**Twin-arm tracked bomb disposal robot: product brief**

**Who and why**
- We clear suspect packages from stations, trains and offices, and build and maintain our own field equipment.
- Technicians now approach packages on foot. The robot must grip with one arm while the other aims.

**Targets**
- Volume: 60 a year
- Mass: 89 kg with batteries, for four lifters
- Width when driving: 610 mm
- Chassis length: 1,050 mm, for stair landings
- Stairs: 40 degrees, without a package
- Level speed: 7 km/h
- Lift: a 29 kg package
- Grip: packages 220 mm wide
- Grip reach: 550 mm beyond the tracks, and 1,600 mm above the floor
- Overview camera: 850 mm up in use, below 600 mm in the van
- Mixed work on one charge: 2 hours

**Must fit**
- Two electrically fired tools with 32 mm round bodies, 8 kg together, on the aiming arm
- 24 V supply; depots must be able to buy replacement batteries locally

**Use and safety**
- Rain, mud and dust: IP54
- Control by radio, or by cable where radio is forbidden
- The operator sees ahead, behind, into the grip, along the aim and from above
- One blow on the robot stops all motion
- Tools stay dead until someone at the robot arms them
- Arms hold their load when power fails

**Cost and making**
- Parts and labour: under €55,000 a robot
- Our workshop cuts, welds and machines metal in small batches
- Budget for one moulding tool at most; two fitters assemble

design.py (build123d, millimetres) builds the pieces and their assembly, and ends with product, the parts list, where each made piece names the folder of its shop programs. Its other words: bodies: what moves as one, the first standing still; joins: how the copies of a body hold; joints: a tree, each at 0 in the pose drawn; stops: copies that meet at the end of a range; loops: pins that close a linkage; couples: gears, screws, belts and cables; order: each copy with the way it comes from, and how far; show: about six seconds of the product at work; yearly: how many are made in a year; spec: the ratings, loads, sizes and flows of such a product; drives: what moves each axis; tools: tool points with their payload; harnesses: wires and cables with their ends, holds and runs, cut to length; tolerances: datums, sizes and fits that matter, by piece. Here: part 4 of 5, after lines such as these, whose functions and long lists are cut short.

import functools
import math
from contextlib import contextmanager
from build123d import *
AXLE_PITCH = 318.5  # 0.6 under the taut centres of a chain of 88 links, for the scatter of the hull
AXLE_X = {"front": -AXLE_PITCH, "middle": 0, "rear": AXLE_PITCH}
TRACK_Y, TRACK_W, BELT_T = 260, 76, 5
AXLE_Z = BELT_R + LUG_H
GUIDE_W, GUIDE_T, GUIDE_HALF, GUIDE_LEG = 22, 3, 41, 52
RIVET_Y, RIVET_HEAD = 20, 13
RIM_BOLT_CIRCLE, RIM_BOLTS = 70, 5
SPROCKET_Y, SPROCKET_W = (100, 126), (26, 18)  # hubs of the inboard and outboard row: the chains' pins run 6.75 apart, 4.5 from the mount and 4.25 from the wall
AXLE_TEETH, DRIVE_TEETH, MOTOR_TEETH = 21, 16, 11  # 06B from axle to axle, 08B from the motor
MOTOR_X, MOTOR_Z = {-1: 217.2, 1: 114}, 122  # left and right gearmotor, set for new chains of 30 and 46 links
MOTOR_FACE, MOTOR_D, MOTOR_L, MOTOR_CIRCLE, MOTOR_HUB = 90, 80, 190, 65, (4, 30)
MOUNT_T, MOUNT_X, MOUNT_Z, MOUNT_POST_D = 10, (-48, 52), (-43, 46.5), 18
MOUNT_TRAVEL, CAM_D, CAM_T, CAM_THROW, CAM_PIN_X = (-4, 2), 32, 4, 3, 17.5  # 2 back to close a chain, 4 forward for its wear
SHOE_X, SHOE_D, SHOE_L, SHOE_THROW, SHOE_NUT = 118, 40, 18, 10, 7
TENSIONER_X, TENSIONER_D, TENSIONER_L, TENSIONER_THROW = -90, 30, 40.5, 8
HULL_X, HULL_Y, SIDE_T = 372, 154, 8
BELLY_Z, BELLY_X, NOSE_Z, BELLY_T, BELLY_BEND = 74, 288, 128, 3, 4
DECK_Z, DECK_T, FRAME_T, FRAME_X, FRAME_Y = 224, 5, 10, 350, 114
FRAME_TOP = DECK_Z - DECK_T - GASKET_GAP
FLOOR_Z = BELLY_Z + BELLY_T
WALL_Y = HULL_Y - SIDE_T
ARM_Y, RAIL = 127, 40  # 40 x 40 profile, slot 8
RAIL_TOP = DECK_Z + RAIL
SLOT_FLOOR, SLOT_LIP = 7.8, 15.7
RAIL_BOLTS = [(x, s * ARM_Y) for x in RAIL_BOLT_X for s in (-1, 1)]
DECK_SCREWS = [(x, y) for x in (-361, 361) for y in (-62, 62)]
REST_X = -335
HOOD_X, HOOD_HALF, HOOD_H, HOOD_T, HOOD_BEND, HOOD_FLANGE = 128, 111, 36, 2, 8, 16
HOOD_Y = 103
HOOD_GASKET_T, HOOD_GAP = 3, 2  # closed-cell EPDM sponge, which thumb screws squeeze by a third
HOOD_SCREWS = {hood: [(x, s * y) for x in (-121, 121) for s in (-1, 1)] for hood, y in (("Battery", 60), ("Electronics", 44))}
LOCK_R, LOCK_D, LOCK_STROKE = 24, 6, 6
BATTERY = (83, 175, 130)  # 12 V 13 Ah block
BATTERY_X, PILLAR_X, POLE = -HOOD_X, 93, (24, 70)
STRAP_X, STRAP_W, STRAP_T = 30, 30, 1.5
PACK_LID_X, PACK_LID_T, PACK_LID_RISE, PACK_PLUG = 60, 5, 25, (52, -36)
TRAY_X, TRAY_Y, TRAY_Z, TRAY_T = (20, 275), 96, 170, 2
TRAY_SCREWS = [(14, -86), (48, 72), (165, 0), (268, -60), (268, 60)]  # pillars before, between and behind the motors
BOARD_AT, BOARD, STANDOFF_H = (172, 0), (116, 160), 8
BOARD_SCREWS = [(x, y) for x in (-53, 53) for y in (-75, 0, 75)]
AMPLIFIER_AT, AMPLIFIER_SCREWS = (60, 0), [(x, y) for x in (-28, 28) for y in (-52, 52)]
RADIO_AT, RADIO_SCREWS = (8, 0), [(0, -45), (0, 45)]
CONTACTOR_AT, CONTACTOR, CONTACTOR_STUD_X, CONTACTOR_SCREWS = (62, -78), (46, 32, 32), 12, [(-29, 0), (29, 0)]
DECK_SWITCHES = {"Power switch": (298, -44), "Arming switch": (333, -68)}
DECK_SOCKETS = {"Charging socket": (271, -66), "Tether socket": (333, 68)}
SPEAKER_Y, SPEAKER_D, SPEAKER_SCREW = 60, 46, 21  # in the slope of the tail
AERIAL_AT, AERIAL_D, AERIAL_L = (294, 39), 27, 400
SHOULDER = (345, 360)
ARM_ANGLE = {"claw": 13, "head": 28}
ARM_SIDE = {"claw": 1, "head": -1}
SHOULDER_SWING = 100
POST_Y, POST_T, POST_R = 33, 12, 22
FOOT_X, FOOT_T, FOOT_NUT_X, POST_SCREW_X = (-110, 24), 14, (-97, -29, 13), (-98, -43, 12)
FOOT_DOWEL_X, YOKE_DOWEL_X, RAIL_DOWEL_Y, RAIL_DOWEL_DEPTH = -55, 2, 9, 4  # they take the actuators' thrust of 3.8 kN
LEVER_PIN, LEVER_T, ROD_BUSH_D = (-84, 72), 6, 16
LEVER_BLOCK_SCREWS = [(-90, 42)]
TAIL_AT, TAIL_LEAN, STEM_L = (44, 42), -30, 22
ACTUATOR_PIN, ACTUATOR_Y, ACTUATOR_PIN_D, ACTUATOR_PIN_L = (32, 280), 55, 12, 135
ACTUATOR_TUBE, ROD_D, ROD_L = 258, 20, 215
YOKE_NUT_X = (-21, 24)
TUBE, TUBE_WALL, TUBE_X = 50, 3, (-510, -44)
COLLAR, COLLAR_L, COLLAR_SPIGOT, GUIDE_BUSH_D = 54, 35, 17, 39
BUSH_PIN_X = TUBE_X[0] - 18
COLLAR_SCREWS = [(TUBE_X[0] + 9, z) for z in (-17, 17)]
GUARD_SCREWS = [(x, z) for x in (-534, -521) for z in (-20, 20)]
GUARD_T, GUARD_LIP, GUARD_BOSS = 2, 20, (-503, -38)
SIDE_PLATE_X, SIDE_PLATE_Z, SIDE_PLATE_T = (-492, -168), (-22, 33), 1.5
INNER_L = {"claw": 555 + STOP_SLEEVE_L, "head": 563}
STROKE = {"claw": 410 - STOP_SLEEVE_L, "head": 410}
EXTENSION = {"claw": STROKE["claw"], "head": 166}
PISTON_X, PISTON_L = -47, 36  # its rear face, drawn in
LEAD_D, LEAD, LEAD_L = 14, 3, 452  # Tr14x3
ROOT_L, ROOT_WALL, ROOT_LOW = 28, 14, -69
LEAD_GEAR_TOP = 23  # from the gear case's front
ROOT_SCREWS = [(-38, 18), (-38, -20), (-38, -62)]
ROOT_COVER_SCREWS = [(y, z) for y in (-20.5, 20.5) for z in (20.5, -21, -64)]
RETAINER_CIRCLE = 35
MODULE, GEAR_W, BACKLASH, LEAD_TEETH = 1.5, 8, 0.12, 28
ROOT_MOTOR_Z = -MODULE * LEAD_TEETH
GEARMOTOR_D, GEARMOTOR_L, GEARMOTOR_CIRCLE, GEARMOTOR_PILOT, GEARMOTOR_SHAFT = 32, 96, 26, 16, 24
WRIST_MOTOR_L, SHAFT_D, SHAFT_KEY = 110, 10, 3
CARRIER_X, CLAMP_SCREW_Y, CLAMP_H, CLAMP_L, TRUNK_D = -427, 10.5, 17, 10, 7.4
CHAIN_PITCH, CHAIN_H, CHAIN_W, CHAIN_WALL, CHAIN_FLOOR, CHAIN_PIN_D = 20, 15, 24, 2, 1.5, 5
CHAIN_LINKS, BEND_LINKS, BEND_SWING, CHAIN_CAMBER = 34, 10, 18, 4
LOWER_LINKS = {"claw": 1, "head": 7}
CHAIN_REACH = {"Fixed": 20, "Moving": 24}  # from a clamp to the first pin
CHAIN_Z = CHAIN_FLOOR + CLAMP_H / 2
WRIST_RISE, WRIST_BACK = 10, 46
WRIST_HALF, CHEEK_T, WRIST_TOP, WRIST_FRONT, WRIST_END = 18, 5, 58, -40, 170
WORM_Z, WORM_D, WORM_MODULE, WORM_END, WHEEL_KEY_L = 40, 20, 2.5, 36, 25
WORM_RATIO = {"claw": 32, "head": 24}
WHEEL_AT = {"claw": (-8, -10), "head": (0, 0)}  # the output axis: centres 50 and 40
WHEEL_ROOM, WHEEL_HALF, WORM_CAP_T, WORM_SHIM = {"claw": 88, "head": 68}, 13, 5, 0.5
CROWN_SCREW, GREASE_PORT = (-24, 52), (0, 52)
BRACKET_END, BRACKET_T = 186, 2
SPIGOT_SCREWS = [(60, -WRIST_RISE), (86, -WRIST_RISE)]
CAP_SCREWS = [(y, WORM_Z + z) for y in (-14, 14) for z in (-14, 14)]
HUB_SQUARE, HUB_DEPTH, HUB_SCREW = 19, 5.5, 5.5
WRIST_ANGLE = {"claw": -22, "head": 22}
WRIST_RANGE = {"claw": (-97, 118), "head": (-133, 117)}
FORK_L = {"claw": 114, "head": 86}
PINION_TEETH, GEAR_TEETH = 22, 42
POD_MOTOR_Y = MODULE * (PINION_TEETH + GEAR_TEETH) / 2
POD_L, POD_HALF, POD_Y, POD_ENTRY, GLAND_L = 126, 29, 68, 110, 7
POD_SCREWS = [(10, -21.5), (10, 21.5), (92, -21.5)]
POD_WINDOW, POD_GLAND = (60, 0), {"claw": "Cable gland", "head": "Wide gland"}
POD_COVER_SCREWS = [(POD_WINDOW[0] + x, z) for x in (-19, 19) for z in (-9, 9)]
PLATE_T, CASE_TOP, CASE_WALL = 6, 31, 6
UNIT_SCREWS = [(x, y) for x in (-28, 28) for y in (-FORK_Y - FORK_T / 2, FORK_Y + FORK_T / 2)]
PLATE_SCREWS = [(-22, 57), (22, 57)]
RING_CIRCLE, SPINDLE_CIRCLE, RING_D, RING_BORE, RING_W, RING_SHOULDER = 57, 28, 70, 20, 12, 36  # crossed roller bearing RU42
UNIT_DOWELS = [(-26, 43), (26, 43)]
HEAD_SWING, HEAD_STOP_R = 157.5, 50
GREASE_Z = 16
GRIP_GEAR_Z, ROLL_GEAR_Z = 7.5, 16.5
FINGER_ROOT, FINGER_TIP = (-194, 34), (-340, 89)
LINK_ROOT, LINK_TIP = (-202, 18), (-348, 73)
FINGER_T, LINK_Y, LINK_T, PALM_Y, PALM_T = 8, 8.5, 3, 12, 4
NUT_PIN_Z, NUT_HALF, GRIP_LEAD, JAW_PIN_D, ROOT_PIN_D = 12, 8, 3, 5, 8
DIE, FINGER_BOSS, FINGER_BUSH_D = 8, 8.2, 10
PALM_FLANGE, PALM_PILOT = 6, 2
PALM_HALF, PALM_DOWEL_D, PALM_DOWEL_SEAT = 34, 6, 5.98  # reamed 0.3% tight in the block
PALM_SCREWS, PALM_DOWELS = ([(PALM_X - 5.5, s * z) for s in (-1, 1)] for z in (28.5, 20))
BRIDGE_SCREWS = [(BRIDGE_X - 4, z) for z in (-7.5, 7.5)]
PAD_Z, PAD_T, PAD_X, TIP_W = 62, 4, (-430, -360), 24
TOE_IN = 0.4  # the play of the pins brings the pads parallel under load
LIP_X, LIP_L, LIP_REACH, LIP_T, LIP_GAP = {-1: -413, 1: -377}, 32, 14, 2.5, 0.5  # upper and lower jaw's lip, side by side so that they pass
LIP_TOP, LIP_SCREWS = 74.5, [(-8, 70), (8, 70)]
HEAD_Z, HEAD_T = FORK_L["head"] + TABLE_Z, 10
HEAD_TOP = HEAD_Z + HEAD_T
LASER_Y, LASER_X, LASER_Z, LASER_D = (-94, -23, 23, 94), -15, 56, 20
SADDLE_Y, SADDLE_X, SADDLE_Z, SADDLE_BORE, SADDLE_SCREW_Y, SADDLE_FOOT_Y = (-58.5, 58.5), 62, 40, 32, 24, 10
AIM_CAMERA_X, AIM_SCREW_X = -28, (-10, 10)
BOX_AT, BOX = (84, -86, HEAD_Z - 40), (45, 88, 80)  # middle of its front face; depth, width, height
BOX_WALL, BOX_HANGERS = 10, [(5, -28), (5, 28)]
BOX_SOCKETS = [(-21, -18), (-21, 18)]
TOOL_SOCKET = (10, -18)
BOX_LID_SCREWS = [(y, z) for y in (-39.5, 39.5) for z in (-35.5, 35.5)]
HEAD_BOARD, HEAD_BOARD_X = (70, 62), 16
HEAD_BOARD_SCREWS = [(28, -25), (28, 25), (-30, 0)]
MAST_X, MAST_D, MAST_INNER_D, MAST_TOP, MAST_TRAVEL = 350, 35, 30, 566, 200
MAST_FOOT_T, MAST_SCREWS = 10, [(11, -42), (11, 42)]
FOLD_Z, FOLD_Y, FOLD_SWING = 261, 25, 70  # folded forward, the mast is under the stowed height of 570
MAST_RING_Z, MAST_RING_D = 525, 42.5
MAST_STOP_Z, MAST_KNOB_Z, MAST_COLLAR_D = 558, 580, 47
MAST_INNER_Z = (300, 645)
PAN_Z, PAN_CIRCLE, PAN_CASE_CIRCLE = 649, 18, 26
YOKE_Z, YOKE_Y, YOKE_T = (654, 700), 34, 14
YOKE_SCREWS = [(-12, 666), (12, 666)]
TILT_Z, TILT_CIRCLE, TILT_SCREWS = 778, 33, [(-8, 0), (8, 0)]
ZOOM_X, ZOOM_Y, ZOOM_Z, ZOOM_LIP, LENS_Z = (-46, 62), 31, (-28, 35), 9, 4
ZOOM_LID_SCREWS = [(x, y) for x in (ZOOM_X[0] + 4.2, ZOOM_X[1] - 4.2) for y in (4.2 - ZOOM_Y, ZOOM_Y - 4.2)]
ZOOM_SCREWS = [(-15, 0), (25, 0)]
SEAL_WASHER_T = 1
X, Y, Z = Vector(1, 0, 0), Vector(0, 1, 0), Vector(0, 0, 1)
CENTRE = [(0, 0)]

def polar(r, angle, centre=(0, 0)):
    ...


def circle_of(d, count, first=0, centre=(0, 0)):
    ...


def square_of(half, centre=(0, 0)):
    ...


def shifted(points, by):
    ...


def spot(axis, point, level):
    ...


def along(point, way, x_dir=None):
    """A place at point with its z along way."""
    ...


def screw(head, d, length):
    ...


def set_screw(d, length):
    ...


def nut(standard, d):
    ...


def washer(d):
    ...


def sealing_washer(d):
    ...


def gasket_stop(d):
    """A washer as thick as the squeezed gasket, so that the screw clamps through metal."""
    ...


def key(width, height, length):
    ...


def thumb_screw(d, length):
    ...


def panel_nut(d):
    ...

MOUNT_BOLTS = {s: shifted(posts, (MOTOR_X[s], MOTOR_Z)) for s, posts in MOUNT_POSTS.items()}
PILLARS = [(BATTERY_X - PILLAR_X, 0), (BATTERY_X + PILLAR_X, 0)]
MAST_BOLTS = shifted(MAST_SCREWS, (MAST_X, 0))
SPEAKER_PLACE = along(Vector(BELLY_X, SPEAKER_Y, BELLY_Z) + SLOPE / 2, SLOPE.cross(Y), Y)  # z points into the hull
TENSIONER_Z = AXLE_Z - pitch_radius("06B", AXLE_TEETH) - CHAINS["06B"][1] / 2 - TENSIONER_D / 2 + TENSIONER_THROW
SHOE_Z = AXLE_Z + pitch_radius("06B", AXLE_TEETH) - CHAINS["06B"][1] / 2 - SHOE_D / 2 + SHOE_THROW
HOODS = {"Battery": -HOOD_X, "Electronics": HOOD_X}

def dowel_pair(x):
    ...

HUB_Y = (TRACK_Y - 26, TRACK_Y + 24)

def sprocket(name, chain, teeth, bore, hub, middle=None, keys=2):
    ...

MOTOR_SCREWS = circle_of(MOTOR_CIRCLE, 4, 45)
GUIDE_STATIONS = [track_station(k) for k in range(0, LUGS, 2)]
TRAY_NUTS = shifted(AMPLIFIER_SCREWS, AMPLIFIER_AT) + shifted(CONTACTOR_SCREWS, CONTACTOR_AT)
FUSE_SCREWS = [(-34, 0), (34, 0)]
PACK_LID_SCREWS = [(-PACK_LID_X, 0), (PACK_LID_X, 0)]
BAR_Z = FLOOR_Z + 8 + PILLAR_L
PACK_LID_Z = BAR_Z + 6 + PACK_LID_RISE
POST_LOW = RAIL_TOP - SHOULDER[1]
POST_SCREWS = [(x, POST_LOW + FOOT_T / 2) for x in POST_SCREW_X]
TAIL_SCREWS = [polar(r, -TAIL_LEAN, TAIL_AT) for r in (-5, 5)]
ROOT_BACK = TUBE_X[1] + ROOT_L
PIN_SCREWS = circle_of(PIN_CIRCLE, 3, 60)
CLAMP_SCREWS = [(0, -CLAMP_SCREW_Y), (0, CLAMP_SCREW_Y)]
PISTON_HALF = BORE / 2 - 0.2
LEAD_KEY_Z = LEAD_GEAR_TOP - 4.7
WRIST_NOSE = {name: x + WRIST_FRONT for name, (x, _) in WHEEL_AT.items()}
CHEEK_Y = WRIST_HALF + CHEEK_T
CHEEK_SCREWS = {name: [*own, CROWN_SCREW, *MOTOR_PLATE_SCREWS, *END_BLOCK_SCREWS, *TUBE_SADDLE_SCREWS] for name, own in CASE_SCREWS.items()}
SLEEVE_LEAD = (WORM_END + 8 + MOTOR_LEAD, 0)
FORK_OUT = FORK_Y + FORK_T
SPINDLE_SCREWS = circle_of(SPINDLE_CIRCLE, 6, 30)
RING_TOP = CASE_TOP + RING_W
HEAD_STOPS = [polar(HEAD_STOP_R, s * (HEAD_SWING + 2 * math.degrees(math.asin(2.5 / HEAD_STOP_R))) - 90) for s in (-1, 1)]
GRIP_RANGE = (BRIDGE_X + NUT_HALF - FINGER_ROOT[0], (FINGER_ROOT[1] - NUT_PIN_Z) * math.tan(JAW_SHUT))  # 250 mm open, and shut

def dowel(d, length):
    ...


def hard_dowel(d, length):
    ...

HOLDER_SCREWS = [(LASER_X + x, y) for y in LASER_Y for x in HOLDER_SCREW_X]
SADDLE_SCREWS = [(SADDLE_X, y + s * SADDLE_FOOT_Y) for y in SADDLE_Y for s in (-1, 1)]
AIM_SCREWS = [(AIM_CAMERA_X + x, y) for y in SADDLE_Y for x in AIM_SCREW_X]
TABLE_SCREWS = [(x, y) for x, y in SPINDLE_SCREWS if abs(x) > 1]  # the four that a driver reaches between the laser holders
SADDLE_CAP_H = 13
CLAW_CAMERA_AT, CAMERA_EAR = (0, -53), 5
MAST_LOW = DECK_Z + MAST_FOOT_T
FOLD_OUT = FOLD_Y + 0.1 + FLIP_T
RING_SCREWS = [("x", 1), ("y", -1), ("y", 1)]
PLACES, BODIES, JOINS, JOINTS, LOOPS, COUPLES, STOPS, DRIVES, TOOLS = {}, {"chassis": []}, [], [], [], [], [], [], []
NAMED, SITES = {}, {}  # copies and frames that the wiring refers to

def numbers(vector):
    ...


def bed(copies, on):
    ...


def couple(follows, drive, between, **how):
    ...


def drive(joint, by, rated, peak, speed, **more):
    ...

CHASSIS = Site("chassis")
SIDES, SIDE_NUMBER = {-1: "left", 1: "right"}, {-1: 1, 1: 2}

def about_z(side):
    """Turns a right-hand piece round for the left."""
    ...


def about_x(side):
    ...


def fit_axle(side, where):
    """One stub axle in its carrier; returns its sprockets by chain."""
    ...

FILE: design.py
def fit_drive(side, sprockets):
    c, hand = CHASSIS, SIDES[side]
    stand = c.at(Pos(MOTOR_X[side], 0, MOTOR_Z))
    face = SITES[f"{hand} motor"] = stand.at(about_z(side) * along((0, MOTOR_FACE, 0), Y))
    output = face.at(body=f"{hand} motor")
    heel = {"at": [MOTOR_X[side], side * WALL_Y, MOTOR_Z + MOUNT_Z[1]], "axis": [-side, 0, 0], "angle": 40}  # its posts are swung in under the frame
    with c.bench(f"{hand} gearmotor", turn=heel, path=[[0, -38 * side, 10], [0, 0, 200]]):
        stand.put(f"{hand.title()} motor mount", Pos(0, side * MOTOR_FACE, 0))
        motor = NAMED[f"{hand} motor"] = face.step([face.copy("Drive motor"), output.copy("Drive motor shaft")], -Z)
        face.fasten(screw("Countersunk", 6, 20), "z", MOTOR_SCREWS, MOUNT_T, 1)
        start, end = MOTOR_HUB
        teeth = SPROCKET_Y[0] + SPROCKET_W[0] / 2 - MOTOR_FACE - start
        pinion = output.put(sprocket("Motor", "08B", MOTOR_TEETH, 19, end - start, teeth, 1), Pos(0, 0, start), Z, 60)
        output.put("End washer", Pos(0, 0, end), Z)
        output.fasten(screw("Countersunk", 6, 16), "z", CENTRE, end + 4, 1)
    # Cams and shoe washers are bedded in a sealant that doesn't set, which is not drawn
    touch = CAM_D / 2 + 2.5
    wide = spot("y", polar(1, math.degrees(math.acos((CAM_THROW**2 + CAM_PIN_X**2 - touch**2) / (2 * CAM_THROW * CAM_PIN_X)))), 0)
    c.several("Chain cam", [along(spot("y", p, side * HULL_Y), Y * side, wide) for p in MOUNT_BOLTS[side]], Y * side)
    c.fasten(screw("Hex", 8, 30), "y", MOUNT_BOLTS[side], side * (HULL_Y + CAM_T), side)
    c.joint(output.body, output.body, -Y, (MOTOR_X[side], side * (MOTOR_FACE - 10), MOTOR_Z))
    to_motor = Vector(MOTOR_X[side] - AXLE_PITCH, 0, MOTOR_Z - AXLE_Z)
    chains = []
    for piece, x, row, toward in (("Axle chain", 0, 1, X), ("Axle chain", 0, 0, -X), (f"{hand.title()} motor chain", AXLE_PITCH, 0, to_motor)):
        chains += c.step([c.copy(piece, along((x, side * (SPROCKET_Y[row] + SPROCKET_W[row] / 2), AXLE_Z), Y, toward))], in_place="wound")
    wheel = {where: f"{hand} {where} wheel" for where in AXLE_X}
    couple(wheel["middle"], wheel["rear"], [sprockets["middle"][1], sprockets["rear"][1]], belt=chains[0])
    couple(wheel["front"], wheel["middle"], [sprockets["front"][0], sprockets["middle"][0]], belt=chains[1])
    couple(output.body, wheel["rear"], [pinion, sprockets["rear"][0]], belt=chains[2])
    # 37 N m x 16/11 at 97%: 710 N in all at the lugs' tips, for stairs of 45 degrees in the low range; 8 km/h on the level
    drive(wheel["rear"], motor, 52, 90, 1000)


def fit_tensioners(side):
    c, front, rear = CHASSIS, [(TENSIONER_X, TENSIONER_Z)], (SHOE_X, SHOE_Z)
    c.put("Chain tensioner", along((TENSIONER_X, side * WALL_Y, TENSIONER_Z - TENSIONER_THROW), Y * -side, Z), Y * -side)
    c.fasten(washer(6), "y", front, side * (WALL_Y - TENSIONER_L), -side)
    c.fasten(screw("Cap", 6, 50), "y", front, side * (WALL_Y - TENSIONER_L - 1.6), -side)
    shoe = c.at(along((SHOE_X, side * WALL_Y, SHOE_Z), Y * -side, Z))
    with shoe.bench(f"{SIDES[side]} chain shoe", path=[[0, -60 * side, 0], [0, 0, 120]]):
        stud = shoe.put(set_screw(8, 40), along((0, 0, SHOE_L - 40), -Z))
        shoe.put(nut("ISO4032", 8), Pos(0, 0, SHOE_L - SHOE_NUT) * Rot(0, 0, 90), Z, glue=stud)  # high-strength threadlocker
        shoe.put("Chain shoe", Pos(-SHOE_THROW, 0, 0), -Z, 45)
    c.put(washer(8), along(spot("y", rear, side * HULL_Y), Y * side), Y * side)
    c.put(nut("ISO4032", 8), along(spot("y", rear, side * (HULL_Y + 2)), Y * side), Y * side)


def fit_running_gear():
    for side in SIDES:
        fit_tensioners(side)
    sprockets = {side: {where: fit_axle(side, where) for where in AXLE_X} for side in SIDES}
    for side in SIDES:
        fit_drive(side, sprockets[side])


BOARD_Z = TRAY_Z + STANDOFF_H
PACK = CHASSIS.at(Pos(BATTERY_X, 0, 0))


def screw_through_floor(d, length, points):
    """Each head has a bonded seal under it."""
    CHASSIS.fasten(sealing_washer(d), "z", points, BELLY_Z, -1)
    CHASSIS.fasten(screw("Button", d, length), "z", points, BELLY_Z - SEAL_WASHER_T, -1)


def fit_electrics():
    c = CHASSIS
    c.put("Radio", Pos(*RADIO_AT, FLOOR_Z), Z, 160)
    screw_through_floor(5, 12, shifted(RADIO_SCREWS, RADIO_AT))
    slope = c.at(SPEAKER_PLACE)
    bed(slope.step([slope.copy("Loudspeaker", Pos(0, 0, BELLY_T))], path=[numbers(Vector(slope.way(Z)) * 30), [0, 0, 150]]), "Belly-1")
    slope.fasten(screw("Button", 3, 8), "z", square_of(SPEAKER_SCREW), 0, -1)
    wire_speaker()
    with c.bench("electronics", Z, 160):
        tray = c.put("Electronics tray", Pos(0, 0, TRAY_Z))
        posts = c.several("Standoff", [Pos(x, y, TRAY_Z) for x, y in shifted(BOARD_SCREWS, BOARD_AT)], -Z, 12)
        nuts = c.several("Clinch nut", [along((x, y, TRAY_Z), -Z) for x, y in TRAY_NUTS], -Z, 12)
        JOINS.extend([clinched, tray, "press"] for clinched in posts + nuts)  # self-clinching
        c.several("Tray pillar", [Pos(x, y, FLOOR_Z) for x, y in TRAY_SCREWS], -Z)
        c.fasten(screw("Button", 4, 10), "z", TRAY_SCREWS, TRAY_Z + TRAY_T, 1)
        c.put("Contactor", Pos(*CONTACTOR_AT, TRAY_Z + TRAY_T), Z)
        c.fasten(screw("Button", 4, 10), "z", shifted(CONTACTOR_SCREWS, CONTACTOR_AT), TRAY_Z + TRAY_T + 4, 1)
        c.put("Drive amplifier", Pos(*AMPLIFIER_AT, TRAY_Z + TRAY_T), Z)
        c.fasten(screw("Button", 4, 12), "z", shifted(AMPLIFIER_SCREWS, AMPLIFIER_AT), TRAY_Z + TRAY_T + 8, 1)
        c.put("Service fuse", Pos(CONTACTOR_AT[0] - CONTACTOR_STUD_X, CONTACTOR_AT[1], TRAY_Z + TRAY_T + CONTACTOR[2]), Z)
        c.put("Control board", Pos(*BOARD_AT, BOARD_Z), Z)
        c.fasten(screw("Button", 3, 6), "z", shifted(BOARD_SCREWS, BOARD_AT), BOARD_Z + 1.6, 1)
    screw_through_floor(4, 12, TRAY_SCREWS)
    c.put("Battery tray", Pos(BATTERY_X, 0, FLOOR_Z), Z, 160)
    c.several("Battery pillar", [Pos(x, y, FLOOR_Z + 8) for x, y in PILLARS], Z, 160)
    screw_through_floor(5, 20, PILLARS)


def fit_pack():
    """The batteries with their fuse and plug; it lifts out by its strap once two thumb screws are undone."""
    with PACK.bench("battery pack", Z, 200):
        blocks = [PACK.put("Battery", Pos(s * BATTERY[0] / 2, 0, FLOOR_Z + STRAP_T) * about_z(s), X * s) for s in (1, -1)]
        JOINS.append([*blocks, "glue"])  # adhesive tape
        with PACK.bench("battery bar", Z):
            bar = PACK.put("Battery bar", Pos(0, 0, BAR_Z))
            PACK.put("Battery pad", Pos(0, 0, BAR_Z - 3), -Z, glue=bar)
            PACK.put("Main fuse", Pos(0, 0, BAR_Z + 6), Z)
            PACK.fasten(screw("Button", 4, 10), "z", FUSE_SCREWS, BAR_Z + 11, 1)
        wire_pack()
        PACK.fasten("Lid spacer", "z", PACK_LID_SCREWS, BAR_Z + 6, 1)
        PACK.put("Pack lid", Pos(0, 0, PACK_LID_Z), Z)
        PACK.fasten(screw("Button", 4, 35), "z", PACK_LID_SCREWS, PACK_LID_Z + PACK_LID_T, 1)
        strap = PACK.step([PACK.copy("Pack strap")], in_place="wound")[0]
        JOINS.extend([strap, block, "tie"] for block in blocks)
    CHASSIS.fasten(thumb_screw(5, 16), "z", PILLARS, BAR_Z + 6, 1)


def fit_deck():
    c, middle = CHASSIS, DECK_Z + RAIL / 2
    c.put("Deck gasket", Pos(0, 0, FRAME_TOP), Z)
    c.fasten(gasket_stop(6), "z", RAIL_BOLTS + DECK_SCREWS, FRAME_TOP, 1)
    c.fasten(gasket_stop(8), "z", MAST_BOLTS, FRAME_TOP, 1)
    with c.bench("deck", Z, 60):
        c.put("Deck", Pos(0, 0, DECK_Z))
        for socket, at in {"Aerial socket": AERIAL_AT, **DECK_SOCKETS, **DECK_SWITCHES}.items():
            c.put(socket, Pos(*at, DECK_Z), Z)
            c.put(nut("ISO4035", 16), along((*at, DECK_Z - DECK_T), -Z), -Z, 25)
        wire_deck()
    c.fasten(screw("Countersunk", 5, 16), "z", DECK_SCREWS, DECK_Z, 1)
    bed(c.several("Rail", [Pos(0, s * ARM_Y, middle) for s in SIDES], Z), "Deck-1")
    for x in (REST_X, *(ACTUATOR_PIN[0] + x for x in YOKE_NUT_X), *(SHOULDER[0] + x for x in FOOT_NUT_X)):
        c.several("Slot nut", [Pos(x, s * ARM_Y, middle + SLOT_LIP) for s in SIDES], X * x, HULL_X + 12 - abs(x))
    for s in SIDES:
        c.put("Slot nut", along((REST_X, s * (ARM_Y - SLOT_LIP), middle), Y * -s), -X, HULL_X + 12 + REST_X)
        c.fasten("Rail knob", "y", [(REST_X, middle)], s * (ARM_Y - RAIL / 2), -s)
    c.fasten(screw("Cap", 6, 45), "z", RAIL_BOLTS, middle + SLOT_FLOOR, 1)
    for end in (-1, 1):
        c.fasten("Rail cap", "x", [(s * ARM_Y, middle) for s in SIDES], end * (HULL_X - 3), end)
        c.fasten(screw("Button", 8, 16), "x", [(s * ARM_Y, middle) for s in SIDES], end * HULL_X, end)
    c.fasten("Buffer", "z", [(REST_X, s * ARM_Y) for s in SIDES], RAIL_TOP, 1)


def fit_hood_gaskets():
    for name, x in HOODS.items():
        site = CHASSIS.at(Pos(x, 0, DECK_Z))
        bed([site.put(f"{name} hood gasket", way=Z), *site.fasten(gasket_stop(4), "z", HOOD_SCREWS[name], 0, 1)], "Deck-1")


def fit_hood(name):
    """With the pack out, the rear hood slides forward from under the actuators, and board, amplifier and contactor lie open in their hatch."""
    x, path = HOODS[name], [[0, 0, 1.2], [-2 * HOOD_X, 0, 0], [0, 0, 100]] if name == "Electronics" else [[0, 0, 100]]
    site = CHASSIS.at(Pos(x, 0, DECK_Z + HOOD_GAP))
    with site.bench(f"{name.lower()} hood", path=path):
        hood = site.put(f"{name} hood")
        for s in SIDES:
            site.put("Hood side", Pos(0, s * (HOOD_Y - HOOD_T / 2), 0), Y * s, weld=hood)  # TIG
        if name == "Battery":
            site.put("Hood vent", Pos(0, 0, HOOD_H), Z, glue=hood)
    site.fasten(thumb_screw(4, 10) if name == "Battery" else screw("Button", 4, 10), "z", HOOD_SCREWS[name], HOOD_T, 1)


def fit_mast():
    base = CHASSIS.at(Pos(MAST_X, 0, 0))
    post = base.at(body="mast post")
    slide, pan = post.at(body="mast"), post.at(body="camera fork")
    tilt = post.at(Pos(0, 0, TILT_Z), "mast camera")
    SITES.update({"mast": slide, "camera fork": pan, "mast camera": tilt})
    foot = base.put("Mast foot", way=Z)
    bed([foot], "Deck-1")
    base.fasten(screw("Button", 8, 25), "z", MAST_SCREWS, MAST_LOW, 1)
    NAMED["mast gland"] = base.fasten("Small gland", "z", CENTRE, MAST_LOW, 1)[0]
    with post.bench("mast post", Z):
        knuckle = post.put("Mast knuckle", Pos(0, 0, FOLD_Z))
        tube = post.put("Mast tube", way=Z, glue=knuckle)  # epoxy
        post.put("Mast ring", way=Z, travel=55, glue=tube)
        post.put("Mast collar", way=Z, glue=tube)
        for axis, side in RING_SCREWS:
            post.fasten(screw("Button", 4, 6), axis, [(0, MAST_RING_Z)], side * MAST_RING_D / 2, side)
    for s in SIDES:
        post.put("Pivot screw", along((0, s * (FOLD_OUT + 0.1), FOLD_Z), Y * s), Y * s, 28)
    base.joint("mast fold", post.body, -Y, (0, 0, FOLD_Z), range=[0, FOLD_SWING], after={"mast lock": LOCK_STROKE}, holds_by=["Plunger pin-3", knuckle])
    STOPS.append({"joint": "mast fold", "at": 0, "between": [knuckle, foot]})
    with post.bench("mast head", Z, 300):
        pan.put("Pan block")
        pan_servo = pan.step([pan.copy("Pan servo", Pos(0, 0, PAN_Z)), slide.copy("Pan servo output", Pos(0, 0, PAN_Z))], -Z, 50)
        pan.fasten(screw("Countersunk", 3, 12), "z", circle_of(PAN_CASE_CIRCLE, 3, 60), YOKE_Z[1], 1)
        cap = slide.put("Mast cap", way=-Z)
        slide.fasten(screw("Cap", 3, 20), "z", circle_of(PAN_CIRCLE, 3, 60), MAST_INNER_Z[1] - 12, -1)
        inner = slide.put("Mast slide", way=-Z)
        slide.fasten(screw("Button", 4, 8), "x", [(0, MAST_INNER_Z[1] - 7)], MAST_INNER_D / 2, 1)
        bed([inner, pan_servo[1]], cap)
        arm = pan.put("Idler arm", Pos(0, YOKE_Y, 0), Y)
        pan.fasten(screw("Button", 4, 20), "y", YOKE_SCREWS, YOKE_Y + YOKE_T, 1)
        pan.put("Pilot bush", along((0, YOKE_Y, TILT_Z), -Y), -Y, press=arm)
        with tilt.bench("mast camera", -Y):
            housing = tilt.put("Camera housing")
            tilt.put(dowel(8, 14), along((0, ZOOM_Y - 4, 0), Y), Y, press=housing)
            tilt.put("Camera window", along((ZOOM_X[0] + 2, 0, LENS_Z), -X), -X, glue=housing)
            tilt.put("Lens ring", along((ZOOM_X[0], 0, LENS_Z), -X), -X, glue=housing)
            hub = along((0, -ZOOM_Y, 0), -Y)
            tilt_servo = tilt.step([tilt.at(body=pan.body).copy("Tilt servo", hub), tilt.copy("Tilt servo output", hub)], -Y)
            tilt.fasten(screw("Countersunk", 3, 6), "y", circle_of(TILT_CIRCLE, 4), -ZOOM_Y - 2.5, -1)
            tilt.put("Zoom camera", way=Z, travel=70)
            tilt.fasten(screw("Countersunk", 3, 8), "z", ZOOM_SCREWS, ZOOM_Z[0], -1)
        pan.put("Servo arm", Pos(0, -YOKE_Y, 0) * about_z(-1), -Y)
        pan.fasten(screw("Button", 4, 20), "y", YOKE_SCREWS, -YOKE_Y - YOKE_T, -1)
        pan.fasten(screw("Button", 3, 8), "y", shifted(TILT_SCREWS, (0, TILT_Z)), -YOKE_Y - YOKE_T, -1)
        bed([tilt.put("Camera lid", way=Z)], housing)
        tilt.fasten(screw("Countersunk", 3, 10), "z", ZOOM_LID_SCREWS, ZOOM_Z[1] + 4, 1)
    stop = post.fasten(screw("Cap", 6, 10), "x", [(0, MAST_STOP_Z)], -MAST_COLLAR_D / 2, -1)[0]
    knob = post.put("Star knob", along((MAST_INNER_D / 2 + 25, 0, MAST_KNOB_Z), X), X)
    post.joint("mast height", slide.body, Z, (0, 0, MAST_KNOB_Z), "slide", range=[0, MAST_TRAVEL], holds_by=[knob, inner])
    STOPS.extend({"joint": "mast height", "at": at, "between": [inner, stop]} for at in (0, MAST_TRAVEL))
    slide.joint("camera pan", pan.body, Z, (0, 0, PAN_Z + 14))
    pan.joint("camera tilt", tilt.body, Y, (0, 0, TILT_Z), range=[-90, 90])
    drive("camera pan", pan_servo[::-1], 1.5, 3, 60, brake=False)
    drive("camera tilt", tilt_servo, 1, 2, 30, brake=False)


def fit_mast_lock():
    site = CHASSIS.at(along((MAST_X, FOLD_OUT, FOLD_Z + LOCK_R), Y))
    lock = site.at(body="mast lock")
    plunger = site.step([site.copy("Plunger body"), lock.copy("Plunger pin")], path=[[0, 16, 0], [0, 0, 250]])
    site.joint(lock.body, lock.body, Z, kind="slide", range=[0, LOCK_STROKE], holds_by=plunger)


def fit_gearmotor(site, piece, name, wall, phase=0):
    """A gearmotor behind a wall whose rear face is the site's z = 0; returns its copies, and its shaft's site."""
    output = site.at(Rot(0, 0, phase), name)
    SITES[name] = site
    NAMED[name] = site.step([site.copy(piece), output.copy(f"{piece} shaft")], -Z, WRIST_MOTOR_L + 40)
    site.fasten(screw("Countersunk", 3, {6: 12, 8: 12, 14: 20}[wall]), "z", circle_of(GEARMOTOR_CIRCLE, 4), wall, 1)
    site.joint(name, name, Z, (0, 0, -6))
    return NAMED[name], output


def fit_telescope(name, arm):
    """The outer tube with all that is in it; returns the inner tube's site."""
    inner = arm.at(Pos(PISTON_X - EXTENSION[name], 0, 0), f"{name} slide")
    tube = NAMED[f"{name} tube"] = arm.put("Outer tube")
    for s, hand in SIDES.items():
        NAMED[f"{name} {hand} lever"] = arm.put(f"{hand.title()} lever plate", Pos(0, s * TUBE / 2, 0), Y * s, weld=tube)  # TIG
    for s, hand in SIDES.items():
        arm.put("Shoulder bush", along((0, s * (TUBE / 2 + LEVER_T), 0), Y * s), Y * s, press=NAMED[f"{name} {hand} lever"])
        arm.put("Rod bush", along(spot("y", LEVER_PIN, s * (TUBE / 2 + LEVER_T)), Y * s), Y * s, press=NAMED[f"{name} {hand} lever"])
        arm.put("Side plate", Pos(0, s * (TUBE + SIDE_PLATE_T) / 2, 0), Y * s, glue=tube)
    with arm.bench(f"{name} inner tube", -X, PISTON_X - TUBE_X[0] + 7 - EXTENSION[name]):
        slide = NAMED[f"{name} inner tube"] = inner.put(f"{name.title()} inner tube")
        lead_nut = inner.put("Lead nut", way=X)
        block = front = inner.put("Guide block", way=X)
        if name == "claw":
            front = inner.put("Stop sleeve", along((-PISTON_L, 0, 0), -X), -X, INNER_L[name], glue=slide)
        for s in SIDES:
            inner.fasten(screw("Countersunk", 5, 12), "y", [(-PISTON_L / 2, 0)], s * (PISTON_HALF - 0.5), s)
    with arm.bench(f"{name} collar", -X, EXTENSION[name] + 130):
        collar = NAMED[f"{name} collar"] = arm.put("Collar")
        arm.put("Guide bush", along((TUBE_X[0] + COLLAR_SPIGOT, 0, 0), -X, -Z), X, 60, press=collar)
        arm.put(dowel(5, 8), Pos(BUSH_PIN_X, 0, 1 - COLLAR / 2), -Z, 12, press=collar)
    for s in SIDES:
        arm.fasten(screw("Button", 4, 8), "y", COLLAR_SCREWS, s * TUBE / 2, s)
        arm.put("Collar guard", Pos(0, s * (COLLAR + GUARD_T) / 2, 0), Y * s)
        arm.fasten(screw("Button", 3, 8), "y", GUARD_SCREWS, s * (COLLAR / 2 + GUARD_T), s)
    arm.put("Collar rest", way=-Z)
    for s in SIDES:
        arm.fasten(screw("Button", 8, 16), "y", [GUARD_BOSS], s * (COLLAR / 2 + GUARD_T), s)
    root = arm.at(along((TUBE_X[1], 0, 0), X))
    spindle = root.at(body=f"{name} lead screw")
    with arm.bench(f"{name} screw drive", X, LEAD_L + 120):
        case = NAMED[f"{name} root"] = arm.put("Root gear case")
        rings = root.bearing("3000", Location(), spindle.body, -Z, housing=case)
        retainer = arm.put("Bearing retainer", way=-X)
        arm.fasten(screw("Countersunk", 3, 10), "x", circle_of(RETAINER_CIRCLE, 4), PISTON_X, -1)
        motor, output = fit_gearmotor(root.at(Pos(ROOT_MOTOR_Z, 0, 0) * about_z(-1)), "Telescope gearmotor", f"{name} telescope motor", ROOT_WALL, 180 / LEAD_TEETH)
        lead_screw = spindle.put("Lead screw", way=-Z, press=rings[1])
        spindle.put(key(3, 3, 8), Pos(3.2, 0, LEAD_KEY_Z), X, 6)
        gear = spindle.put("Lead gear", along((0, 0, LEAD_GEAR_TOP), -Z), Z)
        spindle.fasten(washer(5), "z", CENTRE, LEAD_GEAR_TOP, 1)
        spindle.fasten(screw("Button", 5, 12), "z", CENTRE, LEAD_GEAR_TOP + 1.2, 1)
        pinion = output.put("Lead pinion", along((0, 0, LEAD_GEAR_TOP), -Z), Z, glue=motor[1])
        NAMED[f"{name} root cover"] = arm.put("Root cover", way=X)
        arm.fasten(screw("Button", 3, 8), "x", ROOT_COVER_SCREWS, ROOT_BACK + 2, 1)
    arm.put("Lever block", way=Z, travel=70)
    tail = arm.at(Pos(TAIL_AT[0], 0, TAIL_AT[1]) * Rot(0, TAIL_LEAN, 0))
    with tail.bench(f"{name} buffer", Z):
        tail.put("Tail bar")
        tail.put("Buffer stem", Pos(0, 0, 6), Z)
        tail.fasten(screw("Button", 8, 20), "z", CENTRE, -6, -1)
        tail.fasten("Buffer", "z", CENTRE, 6 + STEM_L, 1)
    for s in SIDES:
        arm.fasten(screw("Button", 5, 16), "y", ROOT_SCREWS + LEVER_BLOCK_SCREWS, s * (TUBE / 2 + LEVER_T), s)
        arm.fasten(screw("Countersunk", 4, 16), "y", TAIL_SCREWS, s * (TUBE / 2 + LEVER_T), s)
    joint, limits = f"{name} telescope", [-EXTENSION[name], STROKE[name] - EXTENSION[name]]
    arm.joint(joint, inner.body, -X, (TUBE_X[0], 0, 0), "slide", range=limits)
    STOPS.extend({"joint": joint, "at": at, "between": pair} for at, pair in zip(limits, ([block, retainer], [front, collar])))
    root.joint(spindle.body, spindle.body, Z, (0, 0, 4))
    couple(spindle.body, joint, [lead_screw, lead_nut], ratio=360 / LEAD, unit=True)
    couple(output.body, spindle.body, [pinion, gear], ratio=-1)
    drive(joint, motor, 1200, 1800, 15)
    return inner

def fit_wrist(name, inner):
    """The worm drive on the inner tube and its fork; returns the fork's site."""
    wrist = SITES[f"{name} wrist"] = inner.at(Pos(-INNER_L[name] - WRIST_BACK, 0, WRIST_RISE))
    axis, nose = wrist.at(Pos(spot("y", WHEEL_AT[name], 0))), WRIST_NOSE[name]
    fork = SITES[f"{name} fork"] = axis.at(Rot(0, WRIST_ANGLE[name], 0), f"{name} fork")
    worm_body = f"{name} wrist motor"
    with wrist.bench(f"{name} worm", -X):
        case = wrist.put(f"{name.title()} wrist case", glue=NAMED[f"{name} inner tube"])
        front = wrist.bearing("7002", along((nose, 0, WORM_Z), X), worm_body, -X, housing=case)  # it takes the payload's thrust
        worm = wrist.at(body=worm_body).put(f"{name.title()} worm", along((WORM_END, 0, WORM_Z), -X), X, 100, press=front[1])
        wrist.bearing("71804", along((WORM_END - WORM_SHIM, 0, WORM_Z), -X), worm_body, X, housing=case, shaft=worm)
        wrist.put("Worm shim", along((WORM_END, 0, WORM_Z), -X), X)
        wrist.put("Worm cap", Pos(nose - WRIST_FRONT, 0, 0), -X)
        wrist.fasten(screw("Button", 4, 12), "x", CAP_SCREWS, nose - WORM_CAP_T, -1)
    wrist.put("Tube saddle", way=Z, glue=NAMED[f"{name} inner tube"])
    with wrist.bench(f"{name} wrist motor", X, 30):
        wrist.put("Wrist motor plate")
        sleeve = NAMED[f"{name} sleeve"] = wrist.put("Motor sleeve", way=X)
        motor, _ = fit_gearmotor(wrist.at(along((WORM_END + 8, 0, WORM_Z), -X)), "Wrist gearmotor", worm_body, 8)
        wrist.put("Lead grommet", Pos(*SLEEVE_LEAD, WRIST_TOP), Z, 10, glue=sleeve)
        wrist.put("Wrist end block", way=X)
    hub = fork.at(along((0, 0, 0), Y))
    with hub.bench(f"{name} worm wheel", Z):
        shaft = hub.put("Wrist shaft")
        for s in SIDES:
            hub.put(key(8, 7, WHEEL_KEY_L), about_z(s) * Pos(8.5, 0, 0), X * s)
        wheel = hub.put(f"{name.title()} worm wheel", way=Z, travel=50)
    for s, hand in SIDES.items():
        with wrist.bench(f"{name} {hand} cheek", Y * s):
            cheek = NAMED[f"{name} {hand} cheek"] = wrist.put(f"{hand.title()} {name} cheek")
            axis.bearing("6905", along((0, s * WHEEL_HALF, 0), Y * s), fork.body, Y * -s, housing=cheek, shaft=shaft)
        wrist.fasten(screw("Countersunk", 4, 12), "y", CHEEK_SCREWS[name], s * CHEEK_Y, s)
        wrist.fasten(screw("Countersunk", 5, 20), "y", SPIGOT_SCREWS, s * CHEEK_Y, s)
    wrist.fasten(screw("Countersunk", 5, 12), "y", [GREASE_PORT], CHEEK_Y, 1)
    bed([wrist.put("Chain bracket", way=Z)], sleeve)
    for s, hand in SIDES.items():
        NAMED[f"{name} {hand} fork"] = fork.put(f"{name.title()} fork plate", about_x(s), Y * s)
        fork.fasten(screw("Countersunk", 4, 12), "y", square_of(HUB_SCREW), s * FORK_OUT, s)
    joint = {"claw": "claw wrist", "head": "head tilt"}[name]
    axis.joint(joint, fork.body, Y, range=[a - WRIST_ANGLE[name] for a in WRIST_RANGE[name]])
    couple(worm_body, joint, [worm, wheel], ratio=WORM_RATIO[name], unit=True)
    # Claw: 12 N m x 32 at 40%, the worm's efficiency at a friction of 0.18. Head: the servo's current is limited to what the smaller set bears
    drive(joint, motor, *{"claw": (150, 185, 9), "head": (70, 100, 12)}[name])
    return fork


CHAIN_HINGES = {"claw": (*range(2, 7), 14, 15, 16, 21, 22), "head": (*range(3, 7), *range(8, 16), *range(20, 27))}


def chain_ends(name):
    """The bores of an arm's two cable clamps, in the arm's frame."""
    wrist_x = PISTON_X - EXTENSION[name] - INNER_L[name] - WRIST_BACK
    return {"Fixed": (CARRIER_X, TUBE / 2 + CHAIN_Z), "Moving": (wrist_x + WRIST_END - 6, WRIST_RISE + WRIST_TOP + BRACKET_T + CHAIN_Z)}


def heading(a, b):
    return math.degrees(math.atan2(b[1] - a[1], b[0] - a[0]))


def chain_pins(name):
    """Lower run, bend and upper run of an energy chain."""
    first, last = ((x + CHAIN_REACH[end], z) for end, (x, z) in chain_ends(name).items())
    pins, upper = [first], CHAIN_LINKS - LOWER_LINKS[name] - BEND_LINKS

    def lay(links, angle, swing):
        for k in range(links):
            pins.append(polar(CHAIN_PITCH, angle + k * swing, pins[-1]))

    lay(LOWER_LINKS[name], CHAIN_CAMBER, CHAIN_CAMBER)
    half_swing, span = math.radians(BEND_SWING / 2), math.dist(pins[-1], last)
    chord = CHAIN_PITCH * math.sin(BEND_LINKS * half_swing) / math.sin(half_swing)
    lean = math.degrees(math.acos((chord**2 + span**2 - (upper * CHAIN_PITCH) ** 2) / (2 * chord * span)))
    lay(BEND_LINKS, heading(pins[-1], last) - lean - (BEND_LINKS - 1) * BEND_SWING / 2, BEND_SWING)
    lay(upper, heading(pins[-1], last), 0)
    return pins


def fit_energy_chain(name, arm, inner):
    pins, sites = chain_pins(name), {"Fixed": arm, "Moving": arm.at(body=inner.body)}
    ends = {end: sites[end].at(Pos(x, 0, z)) for end, (x, z) in chain_ends(name).items()}
    for (end, site), length in zip(ends.items(), (22, 25)):
        site.put(f"{end} chain end", way=Z)
        NAMED[f"{name} {end.lower()} clamp"] = site.put("Carrier clamp", Pos(0, 0, -CLAMP_H / 2), Z)
        site.fasten(screw("Cap", 3, length), "z", CLAMP_SCREWS, CLAMP_H / 2, 1)
    links, link = [], arm
    for k, (pin, following) in enumerate(zip(pins, pins[1:])):
        if k in CHAIN_HINGES[name]:
            body = f"{name} chain link {k + 1}"
            link.joint(body, body, -Y, spot("y", pin, 0))
            link = arm.at(body=body)
        links.append(link.copy("Energy chain link", Pos(spot("y", pin, 0)) * Rot(0, -heading(pin, following), 0)))
        if k and k not in CHAIN_HINGES[name]:
            JOINS.append([*links[-2:], "linked"])  # pins through eyes
    link.pin(inner.body, spot("y", pins[-1], 0))
    for first in (0, 1):
        arm.step(links[first::2], in_place="opened")  # the side plates spring over the pins


def fit_turning_unit(name, fork, joint, **limits):
    """The spur stage and roller bearing that turn claw or head."""
    unit = SITES[f"{name} unit"] = fork.at(Pos(-FORK_L[name], 0, 0) * Rot(0, -90, 0))
    spindle = unit.at(body=name)
    case = NAMED[f"{name} case"] = unit.put(f"{name.title()} gear case")
    for s in SIDES if name == "claw" else [1]:
        unit.put("Grease cap", along((0, s * POD_Y, GREASE_Z), Y * s), Y * s, glue=case)
    unit.step([unit.copy("Roller bearing outer", Pos(0, 0, CASE_TOP)), spindle.copy("Roller bearing inner", Pos(0, 0, CASE_TOP))], Z)
    unit.fasten(screw("Cap", 3, 14), "z", circle_of(RING_CIRCLE, 6), RING_TOP - 3.3, 1)
    gear = spindle.put("Spindle gear", Pos(0, 0, ROLL_GEAR_Z), -Z)
    spindle.fasten(screw("Countersunk", 3, 20), "z", SPINDLE_SCREWS, ROLL_GEAR_Z, -1)
    if name == "head":
        NAMED["head stops"] = [unit.put(hard_dowel(5, 16), Pos(x, y, CASE_TOP - CASE_WALL), Z, press=case) for x, y in HEAD_STOPS]
    else:
        grip = unit.at(body="grip screw")
        palm = NAMED["palm"] = fork.at(body=name).put("Palm block", way=-X)
        spindle.put("Thrust bush", along((0, 0, RING_TOP + PALM_PILOT), -Z), -Z, 50, glue=palm)
        spindle.fasten(screw("Cap", 3, 12), "z", SPINDLE_SCREWS, RING_TOP + PALM_FLANGE, 1)
        NAMED["grip screw"] = grip.put("Grip screw", way=-Z, travel=120)
        grip_gear = grip.put("Grip gear", Pos(0, 0, GRIP_GEAR_Z), -Z)  # keyed, between a shoulder and the pilot bush
        unit.joint(grip.body, grip.body, Z, (0, 0, PLATE_T / 2))
    with unit.bench(f"{name} motors", -Z):
        plate = NAMED[f"{name} motor plate"] = unit.put(f"{name.title()} motor plate")
        for x, y in UNIT_DOWELS:
            unit.put(dowel(5, 12), Pos(x, y, 0), Z, press=plate)
        motor, output = fit_gearmotor(unit.at(Pos(0, POD_MOTOR_Y, 0)), "Turning gearmotor", f"{joint} motor", PLATE_T, 180 / PINION_TEETH)
        pinion = output.put("Pinion", along((0, 0, ROLL_GEAR_Z + GEAR_W), -Z), Z, glue=motor[1])
        if name == "head":
            unit.put("Plate grommet", along((0, 0, 0), -Z), -Z, glue=plate)
        else:
            unit.put("Pilot bush", Pos(0, 0, PLATE_T), Z, press=plate)
            grip_motor, grip_output = fit_gearmotor(unit.at(Pos(0, -POD_MOTOR_Y, 0) * about_z(-1)), "Grip gearmotor", "grip motor", PLATE_T, 180 / PINION_TEETH)
            grip_pinion = grip_output.put("Pinion", Pos(0, 0, GRIP_GEAR_Z), Z, glue=grip_motor[1])
            couple("grip motor", grip.body, [grip_pinion, grip_gear], ratio=-GEAR_TEETH / PINION_TEETH)
    unit.fasten(screw("Cap", 4, 30), "z", PLATE_SCREWS, CASE_TOP, 1)
    unit.joint(joint, name, Z, (0, 0, CASE_TOP + 6), **limits)
    couple(output.body, joint, [pinion, gear], ratio=-GEAR_TEETH / PINION_TEETH)
    drive(joint, motor, 15, 22, 50)  # 8 N m x 42/22
    return unit


def fit_pods(name):
    # The rims of the pods and the cable slots in the fork are closed with sealant, which is not drawn
    for s in SIDES if name == "claw" else [1]:
        site = SITES[f"{name} fork"].at(Pos(-FORK_L[name], 0, 0) * about_x(s))
        with site.bench(f"{name} {SIDES[s]} pod", Y, 45):
            pod = site.put("Motor pod")
            bed([site.put("Pod cover", way=Y)], pod)
            site.fasten(screw("Button", 3, 6), "y", POD_COVER_SCREWS, POD_Y + 3, 1)
            site.put(POD_GLAND[name] if s > 0 else "Blanking plug", along((POD_ENTRY, POD_Y, 4), Y), Y, 10)
        site.fasten(screw("Cap", 4, 40), "y", POD_SCREWS, POD_Y - 4, 1)


def fit_jaws(claw):
    across = lambda point, y: along((point[0], y, point[1]), Y)
    crosshead = claw.at(Pos(FINGER_ROOT[0], 0, 0), "grip nut")
    jaws = {"upper": claw, "lower": claw.at(about_x(-1))}
    with claw.bench("grip nut", -X):
        grip_nut = crosshead.put("Grip nut")
        for name, site in jaws.items():
            die = site.at(Pos(FINGER_ROOT[0], 0, NUT_PIN_Z), f"{name} die")
            die.put("Die block", way=Z)
            die.at(body=crosshead.body).put(hard_dowel(JAW_PIN_D, 16), across((0, 0), -NUT_HALF), Y, press=grip_nut)
    bridge = claw.put("Palm bridge", way=-X)
    for point in PALM_DOWELS:
        claw.put(hard_dowel(PALM_DOWEL_D, 32), across(point, -PALM_Y - PALM_T), Y, press=NAMED["palm"])

    def palm_plate(s):
        with claw.bench(f"{SIDES[s]} palm plate", Y * s):
            plate = claw.put("Palm plate", Pos(0, s * (PALM_Y + PALM_T / 2), 0))
            for z in (-LINK_ROOT[1], LINK_ROOT[1]):
                claw.put(dowel(JAW_PIN_D, 8), along((LINK_ROOT[0], s * (LINK_Y - 0.1), z), Y * s), Y * s, press=plate)
        claw.fasten(screw("Button", 4, 12), "y", PALM_SCREWS, s * (PALM_Y + PALM_T), s)
        claw.fasten(screw("Button", 3, 12), "y", BRIDGE_SCREWS, s * (PALM_Y + PALM_T), s)
        return plate

    pads = []
    for name, site in jaws.items():
        finger, link, tip, die = (site.at(body=f"{name} {part}") for part in ("finger", "link", "tip", "die"))
        with site.bench(f"{name} jaw", Z):
            end = tip.put("Finger tip")
            pads.append(tip.put("Grip pad", Pos(PAD_X[0], 0, PAD_Z) * Rot(0, -TOE_IN, 0), -Z, glue=end))
            s = {"upper": -1, "lower": 1}[name]  # the lower jaw is turned over, so both lips lie on the same side of the claw
            tip.put("Tip lip", Pos(LIP_X[s], s * TIP_W / 2, 0) * about_z(s), Y * s)
            tip.fasten(screw("Countersunk", 3, 8), "y", shifted(LIP_SCREWS, (LIP_X[s], 0)), s * (TIP_W / 2 + LIP_T), s)
            lever = finger.put("Finger", way=Z)
            finger.put("Finger bush", across(FINGER_ROOT, -FINGER_BOSS), Y, press=lever)
            tip.put(hard_dowel(JAW_PIN_D, 16), across(FINGER_TIP, -8), Y, press=end)
            links = [link.put("Finger link", Pos(0, s * (LINK_Y + LINK_T / 2), 0), Y * s) for s in SIDES]
            link.put(dowel(JAW_PIN_D, 24), across(LINK_TIP, -12), Y, press=links)
        site.joint(finger.body, finger.body, Y, (FINGER_ROOT[0], 0, FINGER_ROOT[1]))
        site.joint(link.body, link.body, Y, (LINK_ROOT[0], 0, LINK_ROOT[1]))
        finger.joint(tip.body, tip.body, Y, (FINGER_TIP[0], 0, FINGER_TIP[1]))
        link.pin(tip.body, (LINK_TIP[0], 0, LINK_TIP[1]))
        finger.joint(die.body, die.body, Z, (FINGER_ROOT[0], 0, NUT_PIN_Z), "slide")
        die.pin(crosshead.body, (FINGER_ROOT[0], 0, NUT_PIN_Z))
    plates = [palm_plate(s) for s in SIDES]
    for site in jaws.values():
        site.put(hard_dowel(ROOT_PIN_D, 32), across(FINGER_ROOT, -16), Y, press=plates)
    crosshead.at(body=claw.body).joint("grip", crosshead.body, X, kind="slide", range=list(GRIP_RANGE))
    STOPS.extend({"joint": "grip", "at": at, "between": pair} for at, pair in zip(GRIP_RANGE, ([grip_nut, bridge], pads)))
    couple("grip screw", "grip", [NAMED["grip screw"], grip_nut], ratio=360 / GRIP_LEAD, unit=True)
    drive("grip", NAMED["grip motor"], 4500, 5000, 3.5, **{"with": "claw roll"})


def fit_claw(fork):
    claw = fork.at(body="claw")
    with fork.bench("claw drive", -X, 130):
        unit = fit_turning_unit("claw", fork, "claw roll")
        unit.put("Claw camera", Pos(*CLAW_CAMERA_AT, CASE_TOP), Z)
        unit.fasten(screw("Cap", 4, 35), "z", [(x, -y) for x, y in PLATE_SCREWS], CASE_TOP + CAMERA_EAR, 1)
    unit.fasten(screw("Cap", 4, 40), "z", UNIT_SCREWS, CASE_TOP, 1)
    fit_jaws(claw)
    TOOLS.append({"on": "Palm block-1", "at": claw.point(sum(PAD_X) / 2, 0, 0), "payload_kg": 29})


def fit_junction_box(head):
    box = SITES["box"] = head.at(Pos(*BOX_AT))
    with box.bench("junction box", X):
        shell = box.put("Junction box")
        sockets = box.several("Head socket", [along((0, y, z), -X) for y, z in BOX_SOCKETS], X, 70)
        sockets.append(box.put("Tool socket", along((0, *TOOL_SOCKET), -X), X, 70))
        bed(sockets, shell)
        box.fasten(panel_nut(20), "x", BOX_SOCKETS, 0, -1)
        box.fasten(panel_nut(12), "x", [TOOL_SOCKET], 0, -1)
        box.several("Board spacer", [along((BOX_WALL, y, z), X) for y, z in HEAD_BOARD_SCREWS], X)
        box.put("Head board", along((HEAD_BOARD_X, 0, 0), X, Y), X, solder=sockets)
        box.fasten(screw("Button", 3, 12), "x", HEAD_BOARD_SCREWS, HEAD_BOARD_X + 1.6, 1)
        bed([box.put("Junction lid", way=X)], shell)
        box.fasten(screw("Button", 3, 8), "x", BOX_LID_SCREWS, BOX[0] + 3, 1)
    head.fasten(screw("Button", 4, 16), "z", shifted(BOX_HANGERS, BOX_AT), HEAD_TOP, 1)
    box.fasten("Head plug", "x", BOX_SOCKETS, 0, -1)


def fit_head(fork):
    head = SITES["head"] = fork.at(Rot(0, -90, 0), "head")
    with fork.bench("head drive", -X, 130):
        unit = fit_turning_unit("head", fork, "head rotation", range=[-HEAD_SWING, HEAD_SWING])
    unit.fasten(screw("Cap", 4, 40), "z", UNIT_SCREWS, CASE_TOP, 1)
    with head.bench("head table", Z):
        plate = head.put("Head plate")
        bed([head.put("Head hub", Pos(0, 0, FORK_L["head"]), -Z)], plate)
        NAMED["head gland"] = head.fasten("Small gland", "z", CENTRE, HEAD_TOP, 1)[0]
        pin = head.put(hard_dowel(5, 16), along((0, -HEAD_STOP_R, HEAD_TOP), -Z), Z, press=plate)
        head.several("Laser holder", [Pos(LASER_X, y, HEAD_TOP) for y in LASER_Y], Z)
        head.fasten(screw("Countersunk", 4, 20), "z", HOLDER_SCREWS, HEAD_Z, -1)
        head.several("Aiming camera", [Pos(AIM_CAMERA_X, y, HEAD_TOP) for y in SADDLE_Y], -X)
        head.fasten(screw("Countersunk", 4, 16), "z", AIM_SCREWS, HEAD_Z, -1)
        head.several("Tool saddle", [Pos(SADDLE_X, y, HEAD_TOP) for y in SADDLE_Y], Z)
        head.fasten(screw("Countersunk", 6, 20), "z", SADDLE_SCREWS, HEAD_Z, -1)
    head.fasten(screw("Countersunk", 3, 16), "z", TABLE_SCREWS, HEAD_TOP, 1)
    # Tilted back past 75 degrees, the junction box would meet the wrist: there the controller holds the rotation short of it
    STOPS.extend({"joint": "head rotation", "at": s * HEAD_SWING, "between": [pin, stop]} for s, stop in zip(SIDES, NAMED["head stops"]))
    head.several("Aiming laser", [along((LASER_X, y, HEAD_TOP + LASER_Z), -X) for y in LASER_Y], -X, 70)
    head.fasten(set_screw(4, 4), "z", [(LASER_X, y) for y in LASER_Y], HEAD_TOP + LASER_Z + 14, 1)
    top = HEAD_TOP + SADDLE_Z
    head.several("Saddle cap", [Pos(SADDLE_X, y, top) for y in SADDLE_Y], Z)
    head.fasten(screw("Button", 8, 25), "z", [(SADDLE_X, y - SADDLE_SCREW_Y) for y in SADDLE_Y], top + SADDLE_CAP_H, 1)
    head.several("Star knob", [Pos(SADDLE_X, y + SADDLE_SCREW_Y, top + SADDLE_CAP_H) for y in SADDLE_Y], Z)
    fit_junction_box(head)
    TOOLS.append({"on": "Head plate-1", "at": head.point(SADDLE_X, 0, top), "payload_kg": 8})


def fit_actuator_pin(site, side):
    site.put("Actuator pin", along((0, 0, 0), Y), Y * side, ACTUATOR_PIN_L + 5)
    for s in SIDES:
        site.fasten(washer(6), "y", CENTRE, s * ACTUATOR_PIN_L / 2, s)
        site.fasten(screw("Hex", 6, 12), "y", CENTRE, s * (ACTUATOR_PIN_L / 2 + 1.6), s)


def fit_actuators(name, yoke, arm):
    side = ARM_SIDE[name]
    lever = arm.at(Pos(LEVER_PIN[0], 0, LEVER_PIN[1]))
    span = lever.frame.position - yoke.frame.position
    for s, hand in SIDES.items():
        case = SITES[f"{name} {hand} actuator"] = yoke.at(Pos(0, s * ACTUATOR_Y, 0) * Rot(0, -span.get_angle(X), 0), f"{name} {hand} actuator")
        rod = case.at(Pos(span.length, 0, 0), f"{name} {hand} rod")
        pair = NAMED[case.body] = case.step([case.copy("Actuator"), rod.copy("Actuator rod")], path=[numbers(span.normalized() * 20), [0, 0, 120]])
        yoke.joint(case.body, case.body, Y, (0, s * ACTUATOR_Y, 0))
        case.joint(rod.body, rod.body, X, (ACTUATOR_TUBE - 10, 0, 0), "slide")
        rod.pin(arm.body, (0, 0, 0))
    fit_actuator_pin(yoke, side)
    fit_actuator_pin(lever, side)
    # Two of 3.3 kN on a lever of 106 mm with the arm level, 85 mm at 60 degrees and 35 mm at 100; one is named for both
    drive(f"{name} shoulder", pair, 700, 800, 7)


def fit_on_rail(site, group, piece, level, underside, dowel_x):
    with site.bench(group, Z):
        copy = site.put(piece, Pos(0, 0, level))
        for x, y in dowel_pair(dowel_x):
            site.put(dowel(5, 12), Pos(x, y, underside - RAIL_DOWEL_DEPTH), -Z, 12, press=copy)
    return copy


def fit_arm(name):
    side = ARM_SIDE[name]
    base = SITES[f"{name} base"] = CHASSIS.at(Pos(SHOULDER[0], side * ARM_Y, SHOULDER[1]))
    arm = SITES[f"{name} arm"] = base.at(Rot(0, ARM_ANGLE[name], 0), f"{name} arm")
    yoke = CHASSIS.at(Pos(ACTUATOR_PIN[0], side * ARM_Y, ACTUATOR_PIN[1]))
    fit_on_rail(yoke, f"{name} yoke", "Actuator yoke", 0, RAIL_TOP - ACTUATOR_PIN[1], YOKE_DOWEL_X)
    yoke.fasten(screw("Countersunk", 8, 20), "z", [(x, 0) for x in YOKE_NUT_X], RAIL_TOP + 9 - ACTUATOR_PIN[1], 1)
    NAMED[f"{name} foot"] = fit_on_rail(base, f"{name} foot", "Post foot", POST_LOW, POST_LOW, FOOT_DOWEL_X)
    base.fasten(screw("Countersunk", 8, 25), "z", [(x, 0) for x in FOOT_NUT_X], POST_LOW + FOOT_T, 1)
    with base.bench(f"{name} arm", Z, 200):
        inner = fit_telescope(name, arm)
        fork = fit_wrist(name, inner)
        fit_energy_chain(name, arm, inner)
        {"claw": fit_claw, "head": fit_head}[name](fork)
        base.put("Shoulder pin", along((0, 0, 0), Y), Y, 80)
        for s, hand in SIDES.items():
            base.put(f"{hand.title()} shoulder post", Pos(0, s * POST_Y, 0), Y * s)
            base.fasten(screw("Countersunk", 4, 12), "y", PIN_SCREWS, s * (POST_Y + POST_T), s)
    for s in SIDES:
        base.fasten(screw("Hex", 6, 25), "y", POST_SCREWS, s * (POST_Y + POST_T), s)
    base.joint(f"{name} shoulder", arm.body, Y, range=[-ARM_ANGLE[name], SHOULDER_SWING - ARM_ANGLE[name]])
    fit_actuators(name, yoke, arm)


def fit_wheels(side):
    for where in AXLE_X:
        axle = SITES[f"{SIDES[side]} {where} wheel"]
        with axle.bench(axle.body, Z, 80):
            axle.step([axle.copy("Rim", Pos(0, 0, TRACK_Y)), axle.copy("Tyre", Pos(0, 0, TRACK_Y))])
            axle.fasten(screw("Hex", 8, 12), "z", circle_of(RIM_BOLT_CIRCLE, RIM_BOLTS), TRACK_Y + 3, 1)
        axle.fasten(washer(8), "z", CENTRE, HUB_Y[1], 1)
        axle.fasten(screw("Button", 8, 16), "z", CENTRE, HUB_Y[1] + 2, 1)
    site = CHASSIS.at(Pos(0, side * TRACK_Y, AXLE_Z))
    track = site.step([site.copy("Track")], in_place="wound")[0]
    for station in GUIDE_STATIONS:
        guide = site.at(station).put("Track guide", way=Z, travel=70)
        rivets = site.at(station).fasten("Track rivet", "z", [(0, -RIVET_Y), (0, RIVET_Y)], GUIDE_T, 1)
        JOINS.extend([rivet, other, "stake"] for rivet in rivets for other in (guide, track))


# ======== Wiring
#
# +24V        two 12 V batteries with an 80 A fuse between them, pack plug, contactor, AWG6, to the drive amplifier
#             drive motors, their brakes and encoders: 49 A each at rated torque, 85 A at the peak; the amplifier draws 38 A at most from
#             the pack (stairs in the low range take 28 A, 8 km/h on the level 20 A), harnesses "Left motor" and "Right motor"
#             control board: the amplifier's fused 40 A outlet, AWG10; every branch from there has a fuse that suits its thinnest wire
# BAT_FUSED   5 A fuse on the contactor's live stud, AWG20: the charging socket feeds it through a diode and a 3 A fuse, and it feeds the
#             contactor's coil through a 0.5 A fuse, the power switch and both contacts of the stop switch, which so cuts every drive
# +24V_CLAW_*, +24V_HEAD_*   each of the seven arm servos has a slow 3 A fuse and a pair of 0.34 mm2 of its own, and takes 2.9 A at most
# TOOL_A/B    2 A fuse, arming key, and the control board's relay, which keeps the pair shorted until the console arms it; a pair of
#             0.34 mm2 and then AWG24 to the head board, whose own controller and relays fire one of the two outputs
# CLAW_A/B, HEAD_A/B   10 A fuse and one H-bridge an arm, 1 mm2: the shoulder actuators
# POT_*       the actuators' potentiometers, which give the arm's angle: fed and read through resistors, so that 24 V or a short harms nothing
# +12V_RADIO  2 A converter: the radio with its tether modem and loudspeaker; only the controller's +3V3 shares its fuse, and neither leaves the hull
# +12V_HULL   2 A converter: drive cameras and lamps (switched by LAMP), each behind a resetting fuse of 0.5 A
# +12V_MAST   2 A converter: pan servo, and through its slip ring the tilt servo and zoom camera
# +12V_ARMS   2 A converter: claw camera, head board, aiming cameras and lasers; they and their video have a return of their own

HARNESSES = []
COLOURS = {"GND": "black", "CANH": "yellow", "CANL": "green", "VID": "white", "+24": "red", "+12": "orange", "+5": "orange", "BAT": "red", "TOOL": "violet"}
